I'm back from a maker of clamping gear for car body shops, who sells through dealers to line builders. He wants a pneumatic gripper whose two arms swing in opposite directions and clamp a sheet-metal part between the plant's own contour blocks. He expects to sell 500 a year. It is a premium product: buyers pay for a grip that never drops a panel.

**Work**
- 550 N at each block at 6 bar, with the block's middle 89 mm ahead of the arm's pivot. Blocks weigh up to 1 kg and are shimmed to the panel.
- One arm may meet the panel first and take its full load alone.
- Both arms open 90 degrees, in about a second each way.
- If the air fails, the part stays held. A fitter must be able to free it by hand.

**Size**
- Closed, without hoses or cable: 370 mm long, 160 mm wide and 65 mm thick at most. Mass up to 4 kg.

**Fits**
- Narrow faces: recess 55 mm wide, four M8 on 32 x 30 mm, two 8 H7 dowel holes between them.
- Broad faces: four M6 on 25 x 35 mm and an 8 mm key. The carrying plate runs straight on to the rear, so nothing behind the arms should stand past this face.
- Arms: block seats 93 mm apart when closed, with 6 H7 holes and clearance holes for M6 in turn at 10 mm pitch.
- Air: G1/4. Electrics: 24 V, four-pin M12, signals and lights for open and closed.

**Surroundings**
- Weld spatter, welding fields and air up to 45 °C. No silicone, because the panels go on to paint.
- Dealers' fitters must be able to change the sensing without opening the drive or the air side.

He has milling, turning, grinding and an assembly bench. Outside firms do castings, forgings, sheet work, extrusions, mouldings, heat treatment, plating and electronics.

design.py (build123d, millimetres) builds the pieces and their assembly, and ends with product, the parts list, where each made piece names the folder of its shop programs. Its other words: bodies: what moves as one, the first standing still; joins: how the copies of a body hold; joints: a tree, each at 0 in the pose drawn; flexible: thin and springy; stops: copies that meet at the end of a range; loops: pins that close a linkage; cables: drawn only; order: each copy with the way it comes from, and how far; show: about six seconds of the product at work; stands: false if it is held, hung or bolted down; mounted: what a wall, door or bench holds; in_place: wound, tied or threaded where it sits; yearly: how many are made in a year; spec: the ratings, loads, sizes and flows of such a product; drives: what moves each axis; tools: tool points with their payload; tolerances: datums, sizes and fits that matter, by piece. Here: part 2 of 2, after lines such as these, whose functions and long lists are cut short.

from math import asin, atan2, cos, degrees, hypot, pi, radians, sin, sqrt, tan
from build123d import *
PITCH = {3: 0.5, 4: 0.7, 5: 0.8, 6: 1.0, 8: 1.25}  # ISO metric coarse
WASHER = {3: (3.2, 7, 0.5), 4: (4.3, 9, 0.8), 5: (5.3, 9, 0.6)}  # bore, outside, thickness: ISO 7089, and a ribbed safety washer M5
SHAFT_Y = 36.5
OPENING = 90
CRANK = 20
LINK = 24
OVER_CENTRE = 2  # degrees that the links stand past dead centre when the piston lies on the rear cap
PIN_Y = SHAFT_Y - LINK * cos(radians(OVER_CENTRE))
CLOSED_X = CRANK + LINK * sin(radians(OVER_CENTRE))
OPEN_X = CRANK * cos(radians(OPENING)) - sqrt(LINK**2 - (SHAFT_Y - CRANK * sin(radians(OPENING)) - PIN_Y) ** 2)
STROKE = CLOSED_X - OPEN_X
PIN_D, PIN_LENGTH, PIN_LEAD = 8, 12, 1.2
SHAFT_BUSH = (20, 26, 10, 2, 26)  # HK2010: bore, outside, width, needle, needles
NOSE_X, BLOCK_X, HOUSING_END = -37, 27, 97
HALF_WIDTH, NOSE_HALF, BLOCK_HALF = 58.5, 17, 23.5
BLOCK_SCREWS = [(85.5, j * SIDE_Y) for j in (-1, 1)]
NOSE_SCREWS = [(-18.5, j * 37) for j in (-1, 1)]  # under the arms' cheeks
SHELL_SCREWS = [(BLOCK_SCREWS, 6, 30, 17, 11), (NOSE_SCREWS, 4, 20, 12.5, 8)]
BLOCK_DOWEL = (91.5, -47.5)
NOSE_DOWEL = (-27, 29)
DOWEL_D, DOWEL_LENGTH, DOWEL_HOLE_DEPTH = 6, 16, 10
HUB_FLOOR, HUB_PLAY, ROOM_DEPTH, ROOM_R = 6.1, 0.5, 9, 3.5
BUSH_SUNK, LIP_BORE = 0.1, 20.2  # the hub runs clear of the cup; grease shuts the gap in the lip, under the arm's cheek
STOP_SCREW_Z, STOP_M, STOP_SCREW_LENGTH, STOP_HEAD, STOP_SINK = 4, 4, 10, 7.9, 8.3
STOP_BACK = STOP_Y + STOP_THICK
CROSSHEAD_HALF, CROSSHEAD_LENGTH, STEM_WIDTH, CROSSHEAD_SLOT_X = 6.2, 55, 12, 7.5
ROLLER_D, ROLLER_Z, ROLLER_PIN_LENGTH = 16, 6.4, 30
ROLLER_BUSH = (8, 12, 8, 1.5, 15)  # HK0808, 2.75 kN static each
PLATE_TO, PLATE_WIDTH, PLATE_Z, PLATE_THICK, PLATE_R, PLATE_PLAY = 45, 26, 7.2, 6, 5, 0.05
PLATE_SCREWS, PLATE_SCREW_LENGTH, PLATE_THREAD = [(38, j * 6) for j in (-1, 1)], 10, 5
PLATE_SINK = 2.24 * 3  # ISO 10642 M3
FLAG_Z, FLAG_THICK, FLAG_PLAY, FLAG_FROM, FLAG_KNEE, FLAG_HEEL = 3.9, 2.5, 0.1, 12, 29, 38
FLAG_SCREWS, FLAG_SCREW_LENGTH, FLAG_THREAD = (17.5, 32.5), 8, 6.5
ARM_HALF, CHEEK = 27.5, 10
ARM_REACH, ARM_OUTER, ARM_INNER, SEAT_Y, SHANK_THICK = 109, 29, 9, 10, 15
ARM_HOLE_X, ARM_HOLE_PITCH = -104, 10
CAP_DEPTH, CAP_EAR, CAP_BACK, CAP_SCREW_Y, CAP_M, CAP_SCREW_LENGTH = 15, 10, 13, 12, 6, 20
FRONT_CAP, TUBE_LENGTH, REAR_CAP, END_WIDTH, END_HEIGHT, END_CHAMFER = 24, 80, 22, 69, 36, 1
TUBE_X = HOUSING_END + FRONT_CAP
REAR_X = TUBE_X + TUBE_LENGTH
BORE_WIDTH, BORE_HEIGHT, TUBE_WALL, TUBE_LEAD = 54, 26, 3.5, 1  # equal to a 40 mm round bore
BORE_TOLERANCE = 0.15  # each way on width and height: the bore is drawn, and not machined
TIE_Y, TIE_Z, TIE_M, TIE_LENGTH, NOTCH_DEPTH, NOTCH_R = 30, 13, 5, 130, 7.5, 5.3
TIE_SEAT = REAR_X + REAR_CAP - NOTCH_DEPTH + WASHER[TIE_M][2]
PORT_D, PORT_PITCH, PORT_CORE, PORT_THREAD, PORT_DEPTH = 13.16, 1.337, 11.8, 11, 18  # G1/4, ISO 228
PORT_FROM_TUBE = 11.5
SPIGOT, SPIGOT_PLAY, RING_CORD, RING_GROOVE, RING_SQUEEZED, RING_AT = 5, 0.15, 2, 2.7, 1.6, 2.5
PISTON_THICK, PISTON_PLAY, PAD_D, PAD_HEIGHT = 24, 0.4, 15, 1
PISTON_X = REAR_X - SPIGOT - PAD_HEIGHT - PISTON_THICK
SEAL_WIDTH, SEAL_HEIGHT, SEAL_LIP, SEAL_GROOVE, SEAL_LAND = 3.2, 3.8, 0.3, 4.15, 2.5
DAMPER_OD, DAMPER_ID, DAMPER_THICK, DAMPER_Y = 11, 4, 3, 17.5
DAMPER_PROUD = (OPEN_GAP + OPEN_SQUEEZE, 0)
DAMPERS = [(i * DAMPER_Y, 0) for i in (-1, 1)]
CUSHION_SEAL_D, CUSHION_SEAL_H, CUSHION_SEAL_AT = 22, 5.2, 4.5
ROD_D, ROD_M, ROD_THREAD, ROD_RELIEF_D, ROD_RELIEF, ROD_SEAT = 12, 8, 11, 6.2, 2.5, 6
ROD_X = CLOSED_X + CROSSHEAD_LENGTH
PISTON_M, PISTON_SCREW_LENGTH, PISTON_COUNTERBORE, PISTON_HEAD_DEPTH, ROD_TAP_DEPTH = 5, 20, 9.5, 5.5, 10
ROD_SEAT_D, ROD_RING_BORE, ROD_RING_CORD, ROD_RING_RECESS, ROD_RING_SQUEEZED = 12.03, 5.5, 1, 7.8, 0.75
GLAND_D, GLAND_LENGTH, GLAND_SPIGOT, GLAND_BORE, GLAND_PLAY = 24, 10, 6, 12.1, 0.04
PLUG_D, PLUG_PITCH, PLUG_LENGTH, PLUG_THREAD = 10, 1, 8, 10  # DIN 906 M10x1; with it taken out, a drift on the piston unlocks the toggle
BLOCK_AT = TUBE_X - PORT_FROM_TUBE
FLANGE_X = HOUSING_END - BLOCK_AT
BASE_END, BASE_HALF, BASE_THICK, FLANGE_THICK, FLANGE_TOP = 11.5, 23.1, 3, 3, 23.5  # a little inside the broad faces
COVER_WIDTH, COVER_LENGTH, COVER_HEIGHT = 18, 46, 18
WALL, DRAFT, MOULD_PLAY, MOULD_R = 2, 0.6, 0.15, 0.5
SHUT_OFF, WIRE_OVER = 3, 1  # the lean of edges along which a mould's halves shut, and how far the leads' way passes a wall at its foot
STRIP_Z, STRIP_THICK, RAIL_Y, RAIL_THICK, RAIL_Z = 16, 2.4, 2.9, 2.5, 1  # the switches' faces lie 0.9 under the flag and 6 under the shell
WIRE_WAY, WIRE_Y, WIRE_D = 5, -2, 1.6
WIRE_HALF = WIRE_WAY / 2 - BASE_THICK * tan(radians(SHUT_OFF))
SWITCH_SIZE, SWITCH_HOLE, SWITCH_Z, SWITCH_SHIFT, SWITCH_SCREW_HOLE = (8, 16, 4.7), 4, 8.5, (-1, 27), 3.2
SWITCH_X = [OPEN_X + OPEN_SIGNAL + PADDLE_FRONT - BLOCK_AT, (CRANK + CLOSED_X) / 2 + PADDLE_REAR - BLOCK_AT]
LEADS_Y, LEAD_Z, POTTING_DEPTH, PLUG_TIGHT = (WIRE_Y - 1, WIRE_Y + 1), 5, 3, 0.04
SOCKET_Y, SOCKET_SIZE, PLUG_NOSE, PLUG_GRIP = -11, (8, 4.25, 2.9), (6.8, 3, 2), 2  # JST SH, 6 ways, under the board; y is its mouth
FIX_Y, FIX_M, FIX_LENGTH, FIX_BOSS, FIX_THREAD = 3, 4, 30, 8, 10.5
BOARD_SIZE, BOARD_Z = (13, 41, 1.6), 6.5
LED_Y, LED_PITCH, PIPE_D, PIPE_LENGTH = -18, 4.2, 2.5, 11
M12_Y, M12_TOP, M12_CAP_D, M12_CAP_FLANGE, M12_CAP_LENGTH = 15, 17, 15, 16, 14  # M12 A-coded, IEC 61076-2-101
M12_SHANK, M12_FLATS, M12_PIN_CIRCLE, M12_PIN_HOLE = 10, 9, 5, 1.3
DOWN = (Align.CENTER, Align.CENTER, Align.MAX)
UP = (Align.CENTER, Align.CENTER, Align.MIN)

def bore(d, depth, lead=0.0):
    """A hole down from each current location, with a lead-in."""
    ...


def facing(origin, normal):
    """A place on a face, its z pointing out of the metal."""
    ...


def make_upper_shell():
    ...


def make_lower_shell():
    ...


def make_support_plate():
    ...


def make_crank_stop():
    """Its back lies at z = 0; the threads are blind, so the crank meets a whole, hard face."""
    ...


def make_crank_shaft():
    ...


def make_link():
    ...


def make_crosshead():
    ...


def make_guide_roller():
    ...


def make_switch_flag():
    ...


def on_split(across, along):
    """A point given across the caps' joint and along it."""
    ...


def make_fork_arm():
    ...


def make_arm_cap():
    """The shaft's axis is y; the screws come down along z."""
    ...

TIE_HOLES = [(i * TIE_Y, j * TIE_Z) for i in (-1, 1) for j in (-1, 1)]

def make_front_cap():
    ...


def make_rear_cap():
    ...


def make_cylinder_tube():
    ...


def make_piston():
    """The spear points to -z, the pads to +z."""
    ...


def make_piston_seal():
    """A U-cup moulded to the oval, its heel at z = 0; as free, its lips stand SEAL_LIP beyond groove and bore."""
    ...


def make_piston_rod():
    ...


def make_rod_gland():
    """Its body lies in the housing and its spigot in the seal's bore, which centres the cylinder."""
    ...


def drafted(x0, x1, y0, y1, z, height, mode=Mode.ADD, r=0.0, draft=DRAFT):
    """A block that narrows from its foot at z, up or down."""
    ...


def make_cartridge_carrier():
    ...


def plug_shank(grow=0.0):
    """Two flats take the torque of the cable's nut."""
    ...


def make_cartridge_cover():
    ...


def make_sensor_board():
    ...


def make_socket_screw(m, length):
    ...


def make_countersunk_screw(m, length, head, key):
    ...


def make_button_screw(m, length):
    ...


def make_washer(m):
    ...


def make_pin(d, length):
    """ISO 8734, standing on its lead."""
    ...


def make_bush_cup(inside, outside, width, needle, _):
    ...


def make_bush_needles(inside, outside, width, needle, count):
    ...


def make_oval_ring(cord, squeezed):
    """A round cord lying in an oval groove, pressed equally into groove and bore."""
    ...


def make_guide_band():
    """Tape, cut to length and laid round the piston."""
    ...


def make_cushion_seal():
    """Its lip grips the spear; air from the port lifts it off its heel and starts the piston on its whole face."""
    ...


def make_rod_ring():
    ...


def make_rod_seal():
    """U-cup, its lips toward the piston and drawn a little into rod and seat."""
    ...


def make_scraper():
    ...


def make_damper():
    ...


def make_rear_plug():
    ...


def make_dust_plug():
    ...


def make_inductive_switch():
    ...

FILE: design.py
def make_m12_plug():
    """Its collar lies on the cover; four pins run from the mouth down through the board."""
    to_board = BASE_THICK + COVER_HEIGHT - BOARD_Z
    with BuildPart() as plug:
        Cylinder(6, M12_TOP, align=UP)  # thread M12 x 1 for the nut of the plant's cable
        chamfer(plug.edges().sort_by(Axis.Z)[-1], 0.5)
        Cylinder(7, 2, align=UP)
        extrude(plug_shank(), BOARD_SIZE[2] + 2 - to_board)
        with BuildSketch(Plane.XY.offset(-WALL - POTTING_DEPTH / 2)):  # the potting keys into this groove
            Circle(M12_SHANK)
            Circle(M12_FLATS / 2 - 0.3, mode=Mode.SUBTRACT)
        extrude(amount=0.5, both=True, mode=Mode.SUBTRACT)
        with Locations((0, 0, M12_TOP)):
            bore(8.4, 9)
        with Locations((0, -4, M12_TOP - 1)):
            Box(1.4, 1.4, 8, align=DOWN)  # the A key
        with Locations((0, 0, -to_board - 1)), PolarLocations(M12_PIN_CIRCLE / 2, 4, 45):
            Cylinder(0.5, to_board + M12_TOP - 2, align=UP)
    return plug.part


def make_plug_cap():
    with BuildPart() as cap:
        Cylinder(M12_CAP_D / 2, M12_CAP_LENGTH - 2, align=DOWN)
        Cylinder(M12_CAP_FLANGE / 2, 2, align=UP)
        bore(12, M12_CAP_LENGTH)
    return cap.part


def plug_nose(tight=0.0):
    """It points to -y from the socket's mouth; a rib on each side, off the middle, keys it."""
    with BuildPart() as nose:
        Box(PLUG_NOSE[0] + tight, PLUG_NOSE[1], PLUG_NOSE[2] + tight, align=(Align.CENTER, Align.MAX, Align.CENTER))
        with Locations((0, 0, PLUG_NOSE[2] / 4)):
            Box(PLUG_NOSE[0] + 0.5, PLUG_NOSE[1], PLUG_NOSE[2] / 4, align=(Align.CENTER, Align.MAX, Align.CENTER))
    return nose.part


def make_lead_socket():
    with BuildPart() as housing:
        Box(*SOCKET_SIZE, align=(Align.CENTER, Align.MAX, Align.CENTER))
        add(plug_nose(), mode=Mode.SUBTRACT)
    return housing.part


def make_lead_plug():
    with BuildPart() as plug:
        Box(SOCKET_SIZE[0], PLUG_GRIP, SOCKET_SIZE[2] - 0.2, align=(Align.CENTER, Align.MIN, Align.CENTER))
        add(plug_nose(PLUG_TIGHT))
    return plug.part


def make_light_pipe():
    with BuildPart() as pipe:
        Cylinder(PIPE_D / 2, PIPE_LENGTH, align=DOWN)
        Cylinder(PIPE_D / 2 + 0.3, 0.5, align=UP)
    return pipe.part


def make_potting():
    """Poured into the upturned cover, round the plug and the light pipes."""
    with BuildPart() as resin:
        with Locations((0, 0, COVER_HEIGHT - WALL)):
            Box(COVER_WIDTH - WALL, COVER_LENGTH - WALL, POTTING_DEPTH, align=DOWN)
        add(make_cartridge_cover(), mode=Mode.SUBTRACT)
        add(Pos(0, M12_Y, COVER_HEIGHT) * make_m12_plug(), mode=Mode.SUBTRACT)
        with Locations((0, FIX_Y, COVER_HEIGHT)):
            bore(FIX_BOSS - WALL, COVER_HEIGHT)
        with Locations(*[(i * LED_PITCH, LED_Y, COVER_HEIGHT) for i in (-1, 0, 1)]):
            bore(PIPE_D, PIPE_LENGTH)
    return resin.part


def make_lead_seal():
    """Fills the leads' way from the flange into the cover, and keeps pull off their plug."""
    with BuildPart() as seal:
        drafted(FLANGE_X + 0.5, WALL - COVER_WIDTH / 2, WIRE_Y - WIRE_HALF, WIRE_Y + WIRE_HALF, BASE_THICK, STRIP_Z - BASE_THICK, draft=SHUT_OFF)
        with Locations(*[facing((0, y, LEAD_Z), (1, 0, 0)) for y in LEADS_Y]):
            bore(WIRE_D, -FLANGE_X)
    return seal.part


# ---------------------------------------------------------------- places
MID = Pos(0, 0, ARM_HALF)
FLIPS = [Rot(0, 0, 0), Rot(180, 0, 0)]  # as drawn, and turned over about the rod
SIDES = [MID * flip for flip in FLIPS]
SHAFTS = [side * Pos(0, SHAFT_Y) for side in SIDES]
CHEEKS = [shaft * Location(Plane(origin=(0, 0, j * (ARM_HALF - CHEEK / 2)), x_dir=(*on_split(0, 1), 0), z_dir=(*on_split(1, 0), 0))) for shaft in SHAFTS for j in (1, -1)]
BUSHES = [MID * Pos(0, y) * flip * Pos(0, 0, HUB_FLOOR + BUSH_SUNK) for y in (SHAFT_Y, -SHAFT_Y) for flip in FLIPS]
CROSSHEAD = MID * Pos(CLOSED_X, 0)
ROLLERS = [CROSSHEAD * flip * Pos(0, 0, ROLLER_Z) for flip in FLIPS]
PLATES = [side * Pos(0, 0, -PLATE_Z) for side in SIDES]
CARTRIDGE = MID * Location(Plane(origin=(BLOCK_AT, END_WIDTH / 2, 0), x_dir=(1, 0, 0), z_dir=(0, 1, 0)))
COVER_TOP = CARTRIDGE * Pos(0, 0, BASE_THICK + COVER_HEIGHT)
LEAD_SOCKET = CARTRIDGE * Pos(0, SOCKET_Y, BOARD_Z - SOCKET_SIZE[2] / 2)
RAIL_AT_SCREW = RAIL_THICK - 2 * (STRIP_Z - SWITCH_Z) * tan(radians(DRAFT))
SWITCHES = [CARTRIDGE * Pos(x, RAIL_Y - RAIL_AT_SCREW / 2, SWITCH_Z) * Rot(90 + DRAFT, 0, 0) for x in SWITCH_X]


def on_rod(x, way=1):
    """A place on the rod's axis, z along it."""
    return MID * Location(Plane(origin=(x, 0, 0), x_dir=(0, way, 0), z_dir=(way, 0, 0)))


STOPS = [side * Location(Plane(origin=(CRANK, STOP_BACK, 0), x_dir=(0, 0, 1), z_dir=(0, 1, 0))) for side in SIDES]
SWITCH_WASHERS = [place * Pos(0, 0, -RAIL_AT_SCREW - 0.04) * FLIPS[1] for place in SWITCHES]
ENDS = [on_rod(TUBE_X), on_rod(REAR_X, -1)]

if __name__ == "__main__":
    arm, arm_cap, crank_shaft, link = make_fork_arm(), make_arm_cap(), make_crank_shaft(), make_link()
    support_plate, crank_stop, roller, switch = make_support_plate(), make_crank_stop(), make_guide_roller(), make_inductive_switch()
    piston_seal, switch_washer, tie_washer = make_piston_seal(), make_washer(3), make_washer(TIE_M)
    shaft_cup, shaft_needles = make_bush_cup(*SHAFT_BUSH), make_bush_needles(*SHAFT_BUSH)
    roller_cup, roller_needles = make_bush_cup(*ROLLER_BUSH), make_bush_needles(*ROLLER_BUSH)
    link_pin, dowel = make_pin(PIN_D, PIN_LENGTH), make_pin(DOWEL_D, DOWEL_LENGTH)
    block_screw, nose_screw = (make_socket_screw(m, length) for _, m, length, _, _ in SHELL_SCREWS)
    arm_screw, tie_screw, switch_screw = make_socket_screw(CAP_M, CAP_SCREW_LENGTH), make_socket_screw(TIE_M, TIE_LENGTH), make_button_screw(3, 6)
    stop_screw = make_countersunk_screw(STOP_M, STOP_SCREW_LENGTH, STOP_HEAD, 2.5)
    plate_screw, flag_screw = (make_countersunk_screw(3, length, PLATE_SINK, 2) for length in (PLATE_SCREW_LENGTH, FLAG_SCREW_LENGTH))
    tube_ring, damper, dust_plug, light_pipe = make_oval_ring(RING_CORD, RING_SQUEEZED), make_damper(), make_dust_plug(), make_light_pipe()
    assembly = Compound(children=[
        MID * make_lower_shell(),  # Lower shell-1
        MID * make_upper_shell(),  # Upper shell-1
        *[MID * Pos(x, y, -DOWEL_LENGTH / 2) * dowel for x, y in (NOSE_DOWEL, BLOCK_DOWEL)],  # Shell dowel
        *[MID * Pos(x, y, SHELL_SCREWS[0][3]) * block_screw for x, y in BLOCK_SCREWS],  # Block screw
        *[MID * Pos(x, y, SHELL_SCREWS[1][3]) * nose_screw for x, y in NOSE_SCREWS],  # Nose screw
        *[place * support_plate for place in PLATES],  # Support plate
        *[place * Pos(x, y) * plate_screw for place in PLATES for x, y in PLATE_SCREWS],  # Plate screw
        *[place * crank_stop for place in STOPS],  # Crank stop
        *[MID * facing((CRANK, i * (HALF_WIDTH - (STOP_SINK - STOP_HEAD) / 2), j * STOP_SCREW_Z), (0, i, 0)) * stop_screw for j in (-1, 1) for i in (1, -1)],  # Stop screw
        *[place * shaft_cup for place in BUSHES],  # Shaft bush cup
        *[place * shaft_needles for place in BUSHES],  # Shaft bush needles
        *[place * crank_shaft for place in SHAFTS],  # Crank shaft
        *[place * arm for place in SHAFTS],  # Fork arm
        *[place * arm_cap for place in CHEEKS],  # Arm cap
        *[place * Pos(i * CAP_SCREW_Y, 0, CAP_EAR) * arm_screw for place in CHEEKS for i in (-1, 1)],  # Arm screw
        *[side * Pos(CLOSED_X, PIN_Y) * Rot(0, 0, 90 + OVER_CENTRE) * link for side in SIDES],  # Link
        *[place * Pos(CRANK, 0, -PIN_LENGTH / 2) * link_pin for place in SHAFTS],  # Link pin
        *[side * Pos(CLOSED_X, PIN_Y, -PIN_LENGTH / 2) * link_pin for side in SIDES],  # Link pin
        CROSSHEAD * make_crosshead(),  # Crosshead-1
        CROSSHEAD * Pos(0, 0, -ROLLER_PIN_LENGTH / 2) * make_pin(ROLLER_BUSH[0], ROLLER_PIN_LENGTH),  # Roller pin-1
        *[place * roller for place in ROLLERS],  # Guide roller
        *[place * roller_cup for place in ROLLERS],  # Roller bush cup
        *[place * roller_needles for place in ROLLERS],  # Roller bush needles
        CROSSHEAD * Pos(0, 0, FLAG_Z) * make_switch_flag(),  # Switch flag-1
        *[CROSSHEAD * Pos(x, 0, FLAG_Z + FLAG_THICK) * flag_screw for x in FLAG_SCREWS],  # Flag screw
        on_rod(ROD_X) * make_piston_rod(),  # Piston rod-1
        on_rod(PISTON_X) * make_piston(),  # Piston-1
        *[on_rod(PISTON_X + PISTON_THICK / 2, way) * Pos(0, 0, PISTON_THICK / 2 - SEAL_LAND - SEAL_GROOVE) * piston_seal for way in (-1, 1)],  # Piston seal
        on_rod(PISTON_X + PISTON_THICK / 2) * make_guide_band(),  # Guide band-1
        on_rod(PISTON_X + ROD_SEAT + ROD_RING_SQUEEZED / 2) * make_rod_ring(),  # Rod O-ring-1
        on_rod(PISTON_X + PISTON_THICK - PISTON_HEAD_DEPTH) * make_socket_screw(PISTON_M, PISTON_SCREW_LENGTH),  # Piston screw-1
        ENDS[0] * make_front_cap(),  # Front cap-1
        on_rod(HOUSING_END) * make_rod_gland(),  # Rod gland-1
        on_rod(HOUSING_END - GLAND_LENGTH) * make_scraper(),  # Scraper-1
        on_rod(HOUSING_END + GLAND_SPIGOT) * make_rod_seal(),  # Rod seal-1
        ENDS[0] * Pos(0, 0, SPIGOT - CUSHION_SEAL_AT - CUSHION_SEAL_H) * make_cushion_seal(),  # Cushion seal-1
        on_rod(TUBE_X + TUBE_LENGTH / 2) * make_cylinder_tube(),  # Cylinder tube-1
        ENDS[1] * make_rear_cap(),  # Rear cap-1
        *[end * Pos(0, 0, RING_AT) * tube_ring for end in ENDS],  # Tube O-ring
        *[end * Pos(x, y, SPIGOT + proud) * damper for end, proud in zip(ENDS, DAMPER_PROUD) for x, y in DAMPERS],  # Damper
        *[on_rod(TIE_SEAT, -1) * Pos(x, y) * tie_washer for x, y in TIE_HOLES],  # Tie washer
        *[on_rod(TIE_SEAT) * Pos(x, y) * tie_screw for x, y in TIE_HOLES],  # Tie screw
        on_rod(REAR_X + REAR_CAP) * make_rear_plug(),  # Rear plug-1
        *[MID * facing((x, -END_WIDTH / 2, 0), (0, -1, 0)) * dust_plug for x in (TUBE_X - PORT_FROM_TUBE, REAR_X + PORT_FROM_TUBE)],  # Dust plug
        CARTRIDGE * make_cartridge_carrier(),  # Cartridge carrier-1
        CARTRIDGE * Pos(0, 0, BASE_THICK) * make_cartridge_cover(),  # Cartridge cover-1
        CARTRIDGE * Pos(0, 0, BOARD_Z) * make_sensor_board(),  # Sensor board-1
        LEAD_SOCKET * make_lead_socket(),  # Lead socket-1
        LEAD_SOCKET * make_lead_plug(),  # Lead plug-1
        *[place * switch for place in SWITCHES],  # Inductive switch
        *[place * switch_washer for place in SWITCH_WASHERS],  # Switch washer
        *[place * Pos(0, 0, WASHER[3][2]) * switch_screw for place in SWITCH_WASHERS],  # Switch screw
        COVER_TOP * Pos(0, M12_Y) * make_m12_plug(),  # M12 plug-1
        COVER_TOP * Pos(0, M12_Y, M12_TOP) * make_plug_cap(),  # Plug cap-1
        *[COVER_TOP * Pos(i * LED_PITCH, LED_Y) * light_pipe for i in (-1, 0, 1)],  # Light pipe
        CARTRIDGE * Pos(0, 0, BASE_THICK) * make_potting(),  # Potting-1
        CARTRIDGE * make_lead_seal(),  # Lead seal-1
        COVER_TOP * Pos(0, FIX_Y) * make_washer(FIX_M),  # Cartridge washer-1
        COVER_TOP * Pos(0, FIX_Y, WASHER[FIX_M][2]) * make_socket_screw(FIX_M, FIX_LENGTH),  # Cartridge screw-1
    ])


# ---------------------------------------------------------------- product
def copies(name, *numbers):
    return [f"{name}-{n}" for n in numbers]


def put(names, way, travel):
    return {"put": [names] if isinstance(names, str) else names, "from": list(way), "travel": travel}


def start(name):
    return {"put": [name]}


def at(x, y, z=0.0):
    return [x, y, ARM_HALF + z]


def thread(male, d, pitch, a, b):
    return {"male": male, "d": d, "pitch": pitch, "from": list(a), "to": list(b)}


def lead(*stations):
    """A switch's lead through (x, y, z, direction) of the cartridge."""
    turn = Rot(*CARTRIDGE.orientation)
    return {"d": WIRE_D, "finish": "black rubber", "through": [["frame", list((CARTRIDGE * Pos(*s[:3])).position), list((turn * Pos(*s[3])).position)] for s in stations]}


X, Y, Z, BACK_X, BACK_Y, BACK_Z = (1, 0, 0), (0, 1, 0), (0, 0, 1), (-1, 0, 0), (0, -1, 0), (0, 0, -1)
BAR, CLAMP_FORCE = 6, 550
BORE_AREA = pi * BORE_HEIGHT**2 / 4 + (BORE_WIDTH - BORE_HEIGHT) * BORE_HEIGHT
PUSH, PULL = round(BAR / 10 * BORE_AREA), round(BAR / 10 * (BORE_AREA - pi * ROD_D**2 / 4))
LINK_SWING = OVER_CENTRE + degrees(asin((CRANK * cos(radians(OPENING)) - OPEN_X) / LINK))
BLOCK_REACH = -ARM_HOLE_X - 1.5 * ARM_HOLE_PITCH
PADS = [at(-BLOCK_REACH, side * (SHAFT_Y + SEAT_Y)) for side in (1, -1)]
LEAD_EXITS = [(x + SWITCH_SIZE[0] / 2, LEADS_Y[1], SWITCH_Z - 1.5, X) for x in SWITCH_X]
BLACK, PLASTIC, CLEAR = "blackened steel", "black plastic", "#dfe6ee plastic"
SHAFT_BUSH_NAME, ROLLER_BUSH_NAME = "drawn cup needle bearing HK2010, 20 x 26 x 10", "drawn cup needle bearing HK0808, 8 x 12 x 8"


def arm_steps(n, side):
    """Each cap is set on its square with its screws in it; they draw the fork on from the front."""
    # The screws, class 12.9, are tightened to 17 Nm with the clamp open, where a key reaches all eight; here it stands closed
    x, y = on_split(1, 0)
    behind, steps = (x, side * y, 0), []
    for k, j in ((2 * n - 1, 1), (2 * n, -1)):
        steps += [{"group": f"cap {k}", "steps": [start(f"Arm cap-{k}"), put(copies("Arm screw", 2 * k - 1, 2 * k), behind, 25)]}, put(f"@cap {k}", (0, 0, side * j), 15)]
    return steps + [put(f"Fork arm-{n}", [-v for v in behind], 70)]


def roller_group(n, way):
    return {"group": f"roller {n}", "steps": [start(f"Guide roller-{n}"), put([f"Roller bush cup-{n}", f"Roller bush needles-{n}"], way, 12)]}


product = {
    "name": "Pneumatic double-arm toggle clamp",
    "yearly": 500,
    "pieces": {
        "Lower shell": {"folder": "lower_shell", "material": "aluminium 6061-T6", "finish": "aluminium"},
        "Upper shell": {"folder": "upper_shell", "material": "aluminium 6061-T6", "finish": "aluminium"},
        "Support plate": {"folder": "support_plate", "material": "wear steel 450 HB", "finish": "steel"},
        "Crank stop": {"folder": "crank_stop", "material": "case-hardening steel 16MnCr5", "finish": "steel"},
        "Crank shaft": {"folder": "crank_shaft", "material": "case-hardening steel 16MnCr5", "finish": "bright steel"},
        "Fork arm": {"folder": "fork_arm", "material": "alloy steel 42CrMo4", "finish": BLACK},
        "Arm cap": {"folder": "arm_cap", "material": "alloy steel 42CrMo4", "finish": BLACK},
        "Link": {"folder": "link", "material": "case-hardening steel 16MnCr5", "finish": "steel"},
        "Crosshead": {"folder": "crosshead", "material": "alloy steel 42CrMo4", "finish": BLACK,
                      "threads": [thread(False, ROD_M, PITCH[ROD_M], (CROSSHEAD_LENGTH, 0, 0), (CROSSHEAD_LENGTH - ROD_THREAD - 2, 0, 0))]},
        "Guide roller": {"folder": "guide_roller", "material": "bearing steel 100Cr6", "finish": "bright steel"},
        "Switch flag": {"folder": "switch_flag", "material": "steel DC01", "finish": "zinc steel"},
        "Piston rod": {"folder": "piston_rod", "material": "hardened shaft steel", "finish": "chrome",
                       "threads": [thread(True, ROD_M, PITCH[ROD_M], (0, 0, -ROD_RELIEF), (0, 0, -ROD_THREAD))]},
        "Piston": {"folder": "piston", "material": "aluminium 6061-T6", "finish": "aluminium"},
        "Piston seal": {"folder": "piston_seal", "material": "rubber NBR", "finish": "black rubber"},
        "Front cap": {"folder": "front_cap", "material": "aluminium 6061-T6", "finish": "aluminium"},
        "Rear cap": {"folder": "rear_cap", "material": "aluminium 6061-T6", "finish": "aluminium"},
        "Cylinder tube": {"folder": "cylinder_tube", "material": "aluminium 6063-T6", "finish": "aluminium"},
        "Rod gland": {"folder": "rod_gland", "material": "phosphor bronze", "finish": "bronze"},
        "Cartridge carrier": {"folder": "cartridge_carrier", "material": "PBT-GF30", "finish": PLASTIC},
        "Cartridge cover": {"folder": "cartridge_cover", "material": "PBT-GF30", "finish": PLASTIC},
        "Sensor board": {"folder": "sensor_board", "material": "FR4", "finish": "green plastic"},
        "Block screw": {"bought": "ISO4762 M6x30", "finish": BLACK},
        "Nose screw": {"bought": "ISO4762 M4x20", "finish": BLACK},
        "Arm screw": {"bought": "ISO4762 M6x20", "finish": BLACK},
        "Piston screw": {"bought": "ISO4762 M5x20", "finish": BLACK},
        "Tie screw": {"bought": "extra long socket cap screw M5 x 130, 8.8, zinc plated", "material": "steel", "finish": "zinc steel", "grams": 22,
                      "threads": [thread(True, TIE_M, PITCH[TIE_M], (0, 0, 22 - TIE_LENGTH), (0, 0, -TIE_LENGTH))]},
        "Cartridge screw": {"bought": "ISO4762 M4x30", "finish": BLACK},
        "Flag screw": {"bought": "ISO10642 M3x8", "finish": BLACK},
        "Switch screw": {"bought": "ISO7380 M3x6", "finish": BLACK},
        "Switch washer": {"bought": "ISO7089 M3", "finish": "zinc steel"},
        "Tie washer": {"bought": "ribbed safety washer M5, 5.3 x 9 x 0.6", "material": "spring steel", "finish": BLACK, "grams": 0.2},
        "Cartridge washer": {"bought": "ISO7089 M4", "finish": BLACK},
        "Plate screw": {"bought": "ISO10642 M3x10", "finish": BLACK},
        "Stop screw": {"bought": "countersunk socket screw DIN 7991 M4x10", "material": "steel", "finish": BLACK, "grams": 1.1,
                       "threads": [thread(True, STOP_M, PITCH[STOP_M], (0, 0, -2), (0, 0, -STOP_SCREW_LENGTH))]},
        "Rear plug": {"bought": "taper screw plug DIN906 M10x1, steel, hexagon socket 5", "material": "steel", "finish": BLACK, "grams": 4,
                      "threads": [thread(True, PLUG_D, PLUG_PITCH, (0, 0, 0), (0, 0, -PLUG_LENGTH))]},
        "Shell dowel": {"bought": "hardened dowel pin 6 m6 x 16, steel, ISO 8734", "material": "hardened steel, 60 HRC", "finish": "ground steel", "grams": 3.5},
        "Roller pin": {"bought": "hardened dowel pin 8 m6 x 30, steel, ISO 8734", "material": "hardened steel, 60 HRC", "finish": "ground steel", "grams": 11.7},
        "Link pin": {"bought": "hardened dowel pin 8 m6 x 12, steel, DIN 6325", "material": "hardened steel, 60 HRC", "finish": "ground steel", "grams": 4.7},
        "Shaft bush cup": {"bought": SHAFT_BUSH_NAME, "material": "case-hardened sheet steel", "finish": "bright steel", "grams": 6.7},
        "Shaft bush needles": {"bought": SHAFT_BUSH_NAME, "material": "bearing steel 100Cr6 needles in a steel cage", "finish": "bright steel", "grams": 5.1},
        "Roller bush cup": {"bought": ROLLER_BUSH_NAME, "material": "case-hardened sheet steel", "finish": "bright steel", "grams": 1.5},
        "Roller bush needles": {"bought": ROLLER_BUSH_NAME, "material": "bearing steel 100Cr6 needles in a steel cage", "finish": "bright steel", "grams": 1.2},
        "Guide band": {"bought": "guide tape 5.6 x 1.5, cut to length", "material": "PTFE, carbon filled", "finish": "#3a3a3a plastic", "grams": 2.2, "flexible": True},
        "Cushion seal": {"bought": "pneumatic cushioning seal 16 x 22 x 5.2, polyurethane, with check valve", "material": "polyurethane rubber 90 shore a", "finish": "blue rubber", "grams": 0.8},
        "Tube O-ring": {"bought": "O-ring 39 x 2, NBR 70", "material": "rubber NBR", "finish": "black rubber", "grams": 0.5},  # stretched 4 %
        "Rod O-ring": {"bought": "ORING 5.5x1", "material": "rubber NBR", "finish": "black rubber"},
        "Rod seal": {"bought": "pneumatic rod seal 12 x 20 x 5, polyurethane u-cup", "material": "polyurethane rubber 90 shore a", "finish": "blue rubber", "grams": 1},
        "Scraper": {"bought": "rod wiper seal 12 x 18 x 3.6, NBR", "material": "rubber NBR", "finish": "black rubber", "grams": 0.5},
        "Damper": {"bought": "damper ring 4 x 11 x 3, polyurethane", "material": "polyurethane rubber 90 shore a", "finish": "#d8b45a rubber", "grams": 0.3},
        "Dust plug": {"bought": "push-in dust plug for G1/4", "material": "LDPE", "finish": CLEAR, "grams": 0.5},
        "Plug cap": {"bought": "push-on dust cap for M12, rim 16 mm at most", "material": "LDPE", "finish": CLEAR, "grams": 1.1},
        "Inductive switch": {"bought": "inductive proximity switch 16 x 8 x 4.7, 2 mm, PNP NO, 10-30 V 100 mA, short-circuit proof, weld-field immune, M3 brass insert", "material": "PBT", "finish": PLASTIC, "grams": 3,
                             "threads": [thread(False, 3, PITCH[3], (0, 0, 0), (0, 0, SWITCH_SIZE[2]))]},
        "M12 plug": {"bought": "circular connector M12 A, 4 pins, male, board mount, for potting, 250 V, 4 A", "material": "nickel-plated zinc", "finish": "nickel", "grams": 11},
        "Lead socket": {"bought": "board connector JST SM06B-SRSS-TB, 6 ways, 1 mm pitch, side entry, 50 V, 1 A", "material": "PA", "finish": "white plastic", "grams": 0.2},
        "Lead plug": {"bought": "crimp connector JST SHR-06V-S-B, 6 ways, keyed, 50 V, 1 A", "material": "PBT", "finish": "white plastic", "grams": 0.1},
        "Light pipe": {"bought": "light pipe 2.5 x 11, with a head", "material": "PC", "finish": "clear", "grams": 0.1},
        "Potting": {"bought": "two-part epoxy potting resin, black", "material": "epoxy resin", "finish": PLASTIC, "grams": 1.8},
        "Lead seal": {"bought": "polyurethane sealant, black, silicone-free for the paint shop", "material": "polyurethane rubber 40 shore a", "finish": "black rubber", "grams": 0.3},
    },
    "bodies": {
        "frame": ["Lower shell-1"],
        "piston": ["Piston-1", "Piston rod-1", "Guide band-1", "Rod O-ring-1", "Piston screw-1", "Crosshead-1", "Roller pin-1", "Switch flag-1",
                   *copies("Piston seal", 1, 2), *copies("Flag screw", 1, 2), *copies("Link pin", 3, 4), *copies("Roller bush needles", 1, 2)],
        **{f"arm {ab}": [f"Fork arm-{n}", f"Crank shaft-{n}", f"Link pin-{n}", *copies("Arm cap", 2 * n - 1, 2 * n), *copies("Shaft bush needles", 2 * n - 1, 2 * n),
                         *copies("Arm screw", *range(4 * n - 3, 4 * n + 1))] for n, ab in ((1, "A"), (2, "B"))},
        "link A": ["Link-1"],
        "link B": ["Link-2"],
        "upper roller": ["Guide roller-1", "Roller bush cup-1"],
        "lower roller": ["Guide roller-2", "Roller bush cup-2"],
    },

    # Threadlocker holds the rod's thread and the piston, flag, plate, stop, switch and cartridge screws; the rear plug has thread sealant
    "joins": [
        *[[f"Shaft bush cup-{n}", "Upper shell-1" if n % 2 else "Lower shell-1", "press"] for n in (1, 2, 3, 4)],
        *[[f"Shell dowel-{n}", "Lower shell-1", "press"] for n in (1, 2)],
        *[[f"Link pin-{n}", f"Crank shaft-{n}", "press"] for n in (1, 2)],
        *[[pin, "Crosshead-1", "press"] for pin in ("Link pin-3", "Link pin-4", "Roller pin-1")],
        *[[f"Roller bush cup-{n}", f"Guide roller-{n}", "press"] for n in (1, 2)],
        *[[piece, "Front cap-1", "press"] for piece in (*copies("Damper", 1, 2), "Dust plug-1")],
        *[[piece, "Rear cap-1", "press"] for piece in (*copies("Damper", 3, 4), "Dust plug-2")],
        *[[piece, "Cartridge carrier-1", "glue"] for piece in ("Cartridge cover-1", "Lead seal-1")],
        ["Lead seal-1", "Cartridge cover-1", "glue"],  # poured, it bonds to both mouldings
        *[[piece, "Potting-1", "glue"] for piece in ("Cartridge cover-1", "M12 plug-1", *copies("Light pipe", 1, 2, 3))],
        *[[piece, "Sensor board-1", "solder"] for piece in ("M12 plug-1", "Lead socket-1")],
        ["Lead plug-1", "Lead socket-1", "press"],
        ["Plug cap-1", "M12 plug-1", "press"],
    ],
    "joints": [
        {"name": "piston", "type": "slide", "on": "frame", "moves": "piston", "at": at(PISTON_X, 0), "axis": [-1, 0, 0], "range": [0, STROKE]},
        # as the links pass dead centre, they and the crank stops give by 0.015, which is 0.04 degrees at the arms
        {"name": "arm A", "type": "hinge", "on": "frame", "moves": "arm A", "at": at(0, SHAFT_Y), "axis": [0, 0, -1], "range": [-0.05, OPENING]},
        {"name": "arm B", "type": "hinge", "on": "frame", "moves": "arm B", "at": at(0, -SHAFT_Y), "axis": [0, 0, 1], "range": [-0.05, OPENING]},
        {"name": "link A", "type": "hinge", "on": "piston", "moves": "link A", "at": at(CLOSED_X, PIN_Y), "axis": [0, 0, -1], "range": [0, LINK_SWING]},
        {"name": "link B", "type": "hinge", "on": "piston", "moves": "link B", "at": at(CLOSED_X, -PIN_Y), "axis": [0, 0, 1], "range": [0, LINK_SWING]},
        # the rollers turn only while unequal loads on the arms press them to one side of their tracks
        {"name": "upper roller", "type": "hinge", "on": "piston", "moves": "upper roller", "at": list(ROLLERS[0].position), "axis": [0, 0, 1]},
        {"name": "lower roller", "type": "hinge", "on": "piston", "moves": "lower roller", "at": list(ROLLERS[1].position), "axis": [0, 0, 1]},
    ],
    "loops": [
        {"between": ["link A", "arm A"], "at": at(CRANK, SHAFT_Y), "axis": [0, 0, 1]},
        {"between": ["link B", "arm B"], "at": at(CRANK, -SHAFT_Y), "axis": [0, 0, 1]},
    ],
    "stops": [
        {"joint": "piston", "at": 0, "between": ["Piston-1", "Rear cap-1"]},
        {"joint": "piston", "at": STROKE, "between": ["Piston-1", "Damper-1"]},
        *[{"joint": f"arm {ab}", "at": 0, "between": [f"Crank shaft-{n}", f"Crank stop-{n}"]} for n, ab in ((1, "A"), (2, "B"))],
    ],
    # rated is the pull that closes, peak the push that opens; the toggle, not a brake, holds without air
    "drives": [{"joint": "piston", "by": ["Cylinder tube-1", "Piston-1"], "rated": PULL, "peak": PUSH, "speed": round(STROKE), "brake": False}],
    "tools": [{"on": f"Fork arm-{n}", "at": pad, "payload_kg": 1} for n, pad in enumerate(PADS, 1)],
    # Air: 6 bar from the plant's valve and flow controls, one second a stroke; the front port closes the arms, the rear port opens them.
    # Rail 24 V (10 to 30 V), 32 mA and two outputs of 100 mA: from the plant's controller on M12 pins 1 and 3, through the board's diode to both switches.
    # Open switch: first lead, yellow LED, M12 pin 2. Closed switch: second lead, red LED, M12 pin 4. Green LED: supply. The stop circuit is the plant's.
    # Each lead has three cores; both end in one keyed plug, whose socket lies on the board's underside, in the cover's open mouth
    "cables": [
        lead(LEAD_EXITS[0], (SWITCH_X[0] + 25, LEADS_Y[0] - 1.3, SWITCH_Z + 1, X), (SWITCH_X[1] - 2, LEADS_Y[0] - 1.3, SWITCH_Z + 1, X),
             (FLANGE_X + 0.5, LEADS_Y[0], LEAD_Z, X), (-7.2, LEADS_Y[0], LEAD_Z, X), (-1.5, SOCKET_Y + PLUG_GRIP, LEAD_Z, BACK_Y)),
        lead(LEAD_EXITS[1], (FLANGE_X + 0.5, LEADS_Y[1], LEAD_Z, X), (-6.5, LEADS_Y[1], LEAD_Z, X), (1.5, SOCKET_Y + PLUG_GRIP, LEAD_Z, BACK_Y)),
    ],
    # Needle bushes, link eyes, tracks and crank stops are packed for life with lithium EP2 grease with MoS2 before the shells close;
    # tube, rod and seals get silicone-free pneumatic grease
    "order": [
        start("Lower shell-1"),
        put(copies("Shaft bush cup", 2, 4) + copies("Shaft bush needles", 2, 4), Z, 25),
        put(copies("Shell dowel", 1, 2), Z, 15),
        put("Support plate-1", Z, 20),
        put(copies("Plate screw", 1, 2), Z, 25),
        roller_group(2, BACK_Z),
        put("@roller 2", Z, 25),  # the track's round end locates it for the pin
        {"group": "linkage", "steps": [
            start("Crosshead-1"),
            put("Roller pin-1", Z, 30),
            put("Link-1", Y, 20),
            put("Link-2", BACK_Y, 20),
            put(copies("Link pin", 3, 4), Z, 20),
            put("Crank shaft-1", BACK_X, 30),
            put("Crank shaft-2", BACK_X, 30),
            put(copies("Link pin", 1, 2), Z, 20),
            put("Piston rod-1", X, 20),
            put("Switch flag-1", Z, 10),
            put(copies("Flag screw", 1, 2), Z, 12),
        ]},
        put("@linkage", Z, 40),  # held by the shafts' upper squares, with the crosshead in a nest between them
        roller_group(1, Z),
        put("@roller 1", Z, 12),
        put(copies("Crank stop", 1, 2), Z, 20),  # gauged and ground now, and put in with the cranks turned back
        put("Stop screw-1", Y, 20),
        put("Stop screw-2", BACK_Y, 20),
        {"group": "upper half", "steps": [
            start("Upper shell-1"),
            put(copies("Shaft bush cup", 1, 3) + copies("Shaft bush needles", 1, 3), BACK_Z, 25),
            put("Support plate-2", BACK_Z, 20),
            put(copies("Plate screw", 3, 4), BACK_Z, 25),
        ]},
        put("@upper half", Z, 35),
        put(copies("Block screw", 1, 2) + copies("Nose screw", 1, 2), Z, 45),
        put("Stop screw-3", Y, 20),
        put("Stop screw-4", BACK_Y, 20),
        {"group": "front end", "steps": [
            start("Front cap-1"),
            put("Rod seal-1", BACK_X, 20),
            put("Rod gland-1", BACK_X, 12),
            put("Scraper-1", BACK_X, 10),
            put("Cushion seal-1", X, 15),
            put([*copies("Damper", 1, 2), "Tube O-ring-1"], X, 10),
        ]},
        put("@front end", X, 105),
        {"group": "piston", "steps": [
            start("Piston-1"),
            {"put": ["Guide band-1"], "in_place": "wound"},
            put("Piston seal-1", BACK_X, 25),
            put("Piston seal-2", X, 15),
            put("Rod O-ring-1", BACK_X, 25),
        ]},
        put("@piston", X, 25),
        put("Cylinder tube-1", X, 85),  # on the guide band it squares the oval piston before the screw is tightened
        put("Piston screw-1", X, 30),
        {"group": "rear end", "steps": [start("Rear cap-1"), put([*copies("Damper", 3, 4), "Tube O-ring-2"], BACK_X, 10), put("Rear plug-1", X, 12)]},
        put("@rear end", X, 15),
        put(copies("Tie washer", 1, 2, 3, 4), X, 10),
        put(copies("Tie screw", 1, 2, 3, 4), X, 140),
        *arm_steps(1, 1),
        *arm_steps(2, -1),
        {"group": "cartridge", "steps": [
            start("Cartridge carrier-1"),
            put(copies("Inductive switch", 1, 2), Z, 30),
            put(copies("Switch washer", 1, 2), BACK_Z, 30),
            put(copies("Switch screw", 1, 2), BACK_Z, 30),
            {"group": "connector block", "steps": [
                start("Cartridge cover-1"),
                put(["M12 plug-1", *copies("Light pipe", 1, 2, 3)], Y, 20),
                {"put": ["Potting-1"], "in_place": "poured"},
                {"group": "board", "steps": [start("Sensor board-1"), put("Lead socket-1", BACK_Y, 5)]},
                put("@board", BACK_Y, 12),
                {"put": ["Lead plug-1"], "path": [[0, 0, -3.5], [0, -10, 0]]},  # threaded through the flange's window, with the block held beside it
            ]},
            put("@connector block", Y, 25),
            {"put": ["Lead seal-1"], "in_place": "poured"},
        ]},
        put("@cartridge", Y, 35),
        put("Cartridge washer-1", Y, 20),
        put("Cartridge screw-1", Y, 35),
        put("Plug cap-1", Y, 18),
        put(copies("Dust plug", 1, 2), BACK_Y, 12),
    ],
    "show": [
        {"move": {"piston": STROKE}, "seconds": 1.5},
        {"move": {"piston": 0}, "seconds": 1.5},
        {"move": {"piston": STROKE}, "seconds": 1.2},
        {"move": {"piston": 8}, "seconds": 1},
        {"move": {"piston": 0}, "seconds": 0.8},
    ],
    "tolerances": {"Cylinder tube": {"features": [
        *[{"at": [i * BORE_WIDTH / 2, 0, 0], "size": [-BORE_TOLERANCE, BORE_TOLERANCE]} for i in (-1, 1)],
        *[{"at": [0, j * BORE_HEIGHT / 2, 0], "place": BORE_TOLERANCE / 2} for j in (-1, 1)],
    ]}},
    "stands": False,
    "mounted": ["Lower shell-1", "Upper shell-1"],
    "spec": {
        "grams": 3500,
        "size": [ARM_REACH + REAR_X + REAR_CAP, None, 2 * ARM_HALF],  # with the closed arms; the body alone is 260 x 117
        "volts": 24,
        "mates": [["Front cap-1", "G1/4"], ["Rear cap-1", "G1/4"], ["Upper shell-1", "M8"], ["Lower shell-1", "M8"], ["Upper shell-1", "M6"], ["Lower shell-1", "M6"]],
        "work": [{"drive": "piston", "by": "fluid", "out": f"arm {ab}", "travel": OPENING, "newtons": CLAMP_FORCE * BLOCK_REACH, "rated": PULL} for ab in "AB"],
        "loads": [
            *[{"on": f"Fork arm-{n}", "newtons": CLAMP_FORCE, "way": list(way), "at": pad} for n, way, pad in zip((1, 2), (Y, BACK_Y), PADS)],
            {"in": "Cylinder tube-1", "bar": BAR},
        ],
        "flows": [
            {"of": "air", "bar": BAR, "in": at(TUBE_X - PORT_FROM_TUBE, PORT_THREAD - END_WIDTH / 2), "out": at(TUBE_X + SPIGOT + 10, -DAMPER_Y), "bore": 4},
            {"of": "air", "bar": BAR, "in": at(REAR_X + PORT_FROM_TUBE, PORT_THREAD - END_WIDTH / 2), "out": at(REAR_X - SPIGOT + 2, 0), "bore": 4},
        ],
    },
}
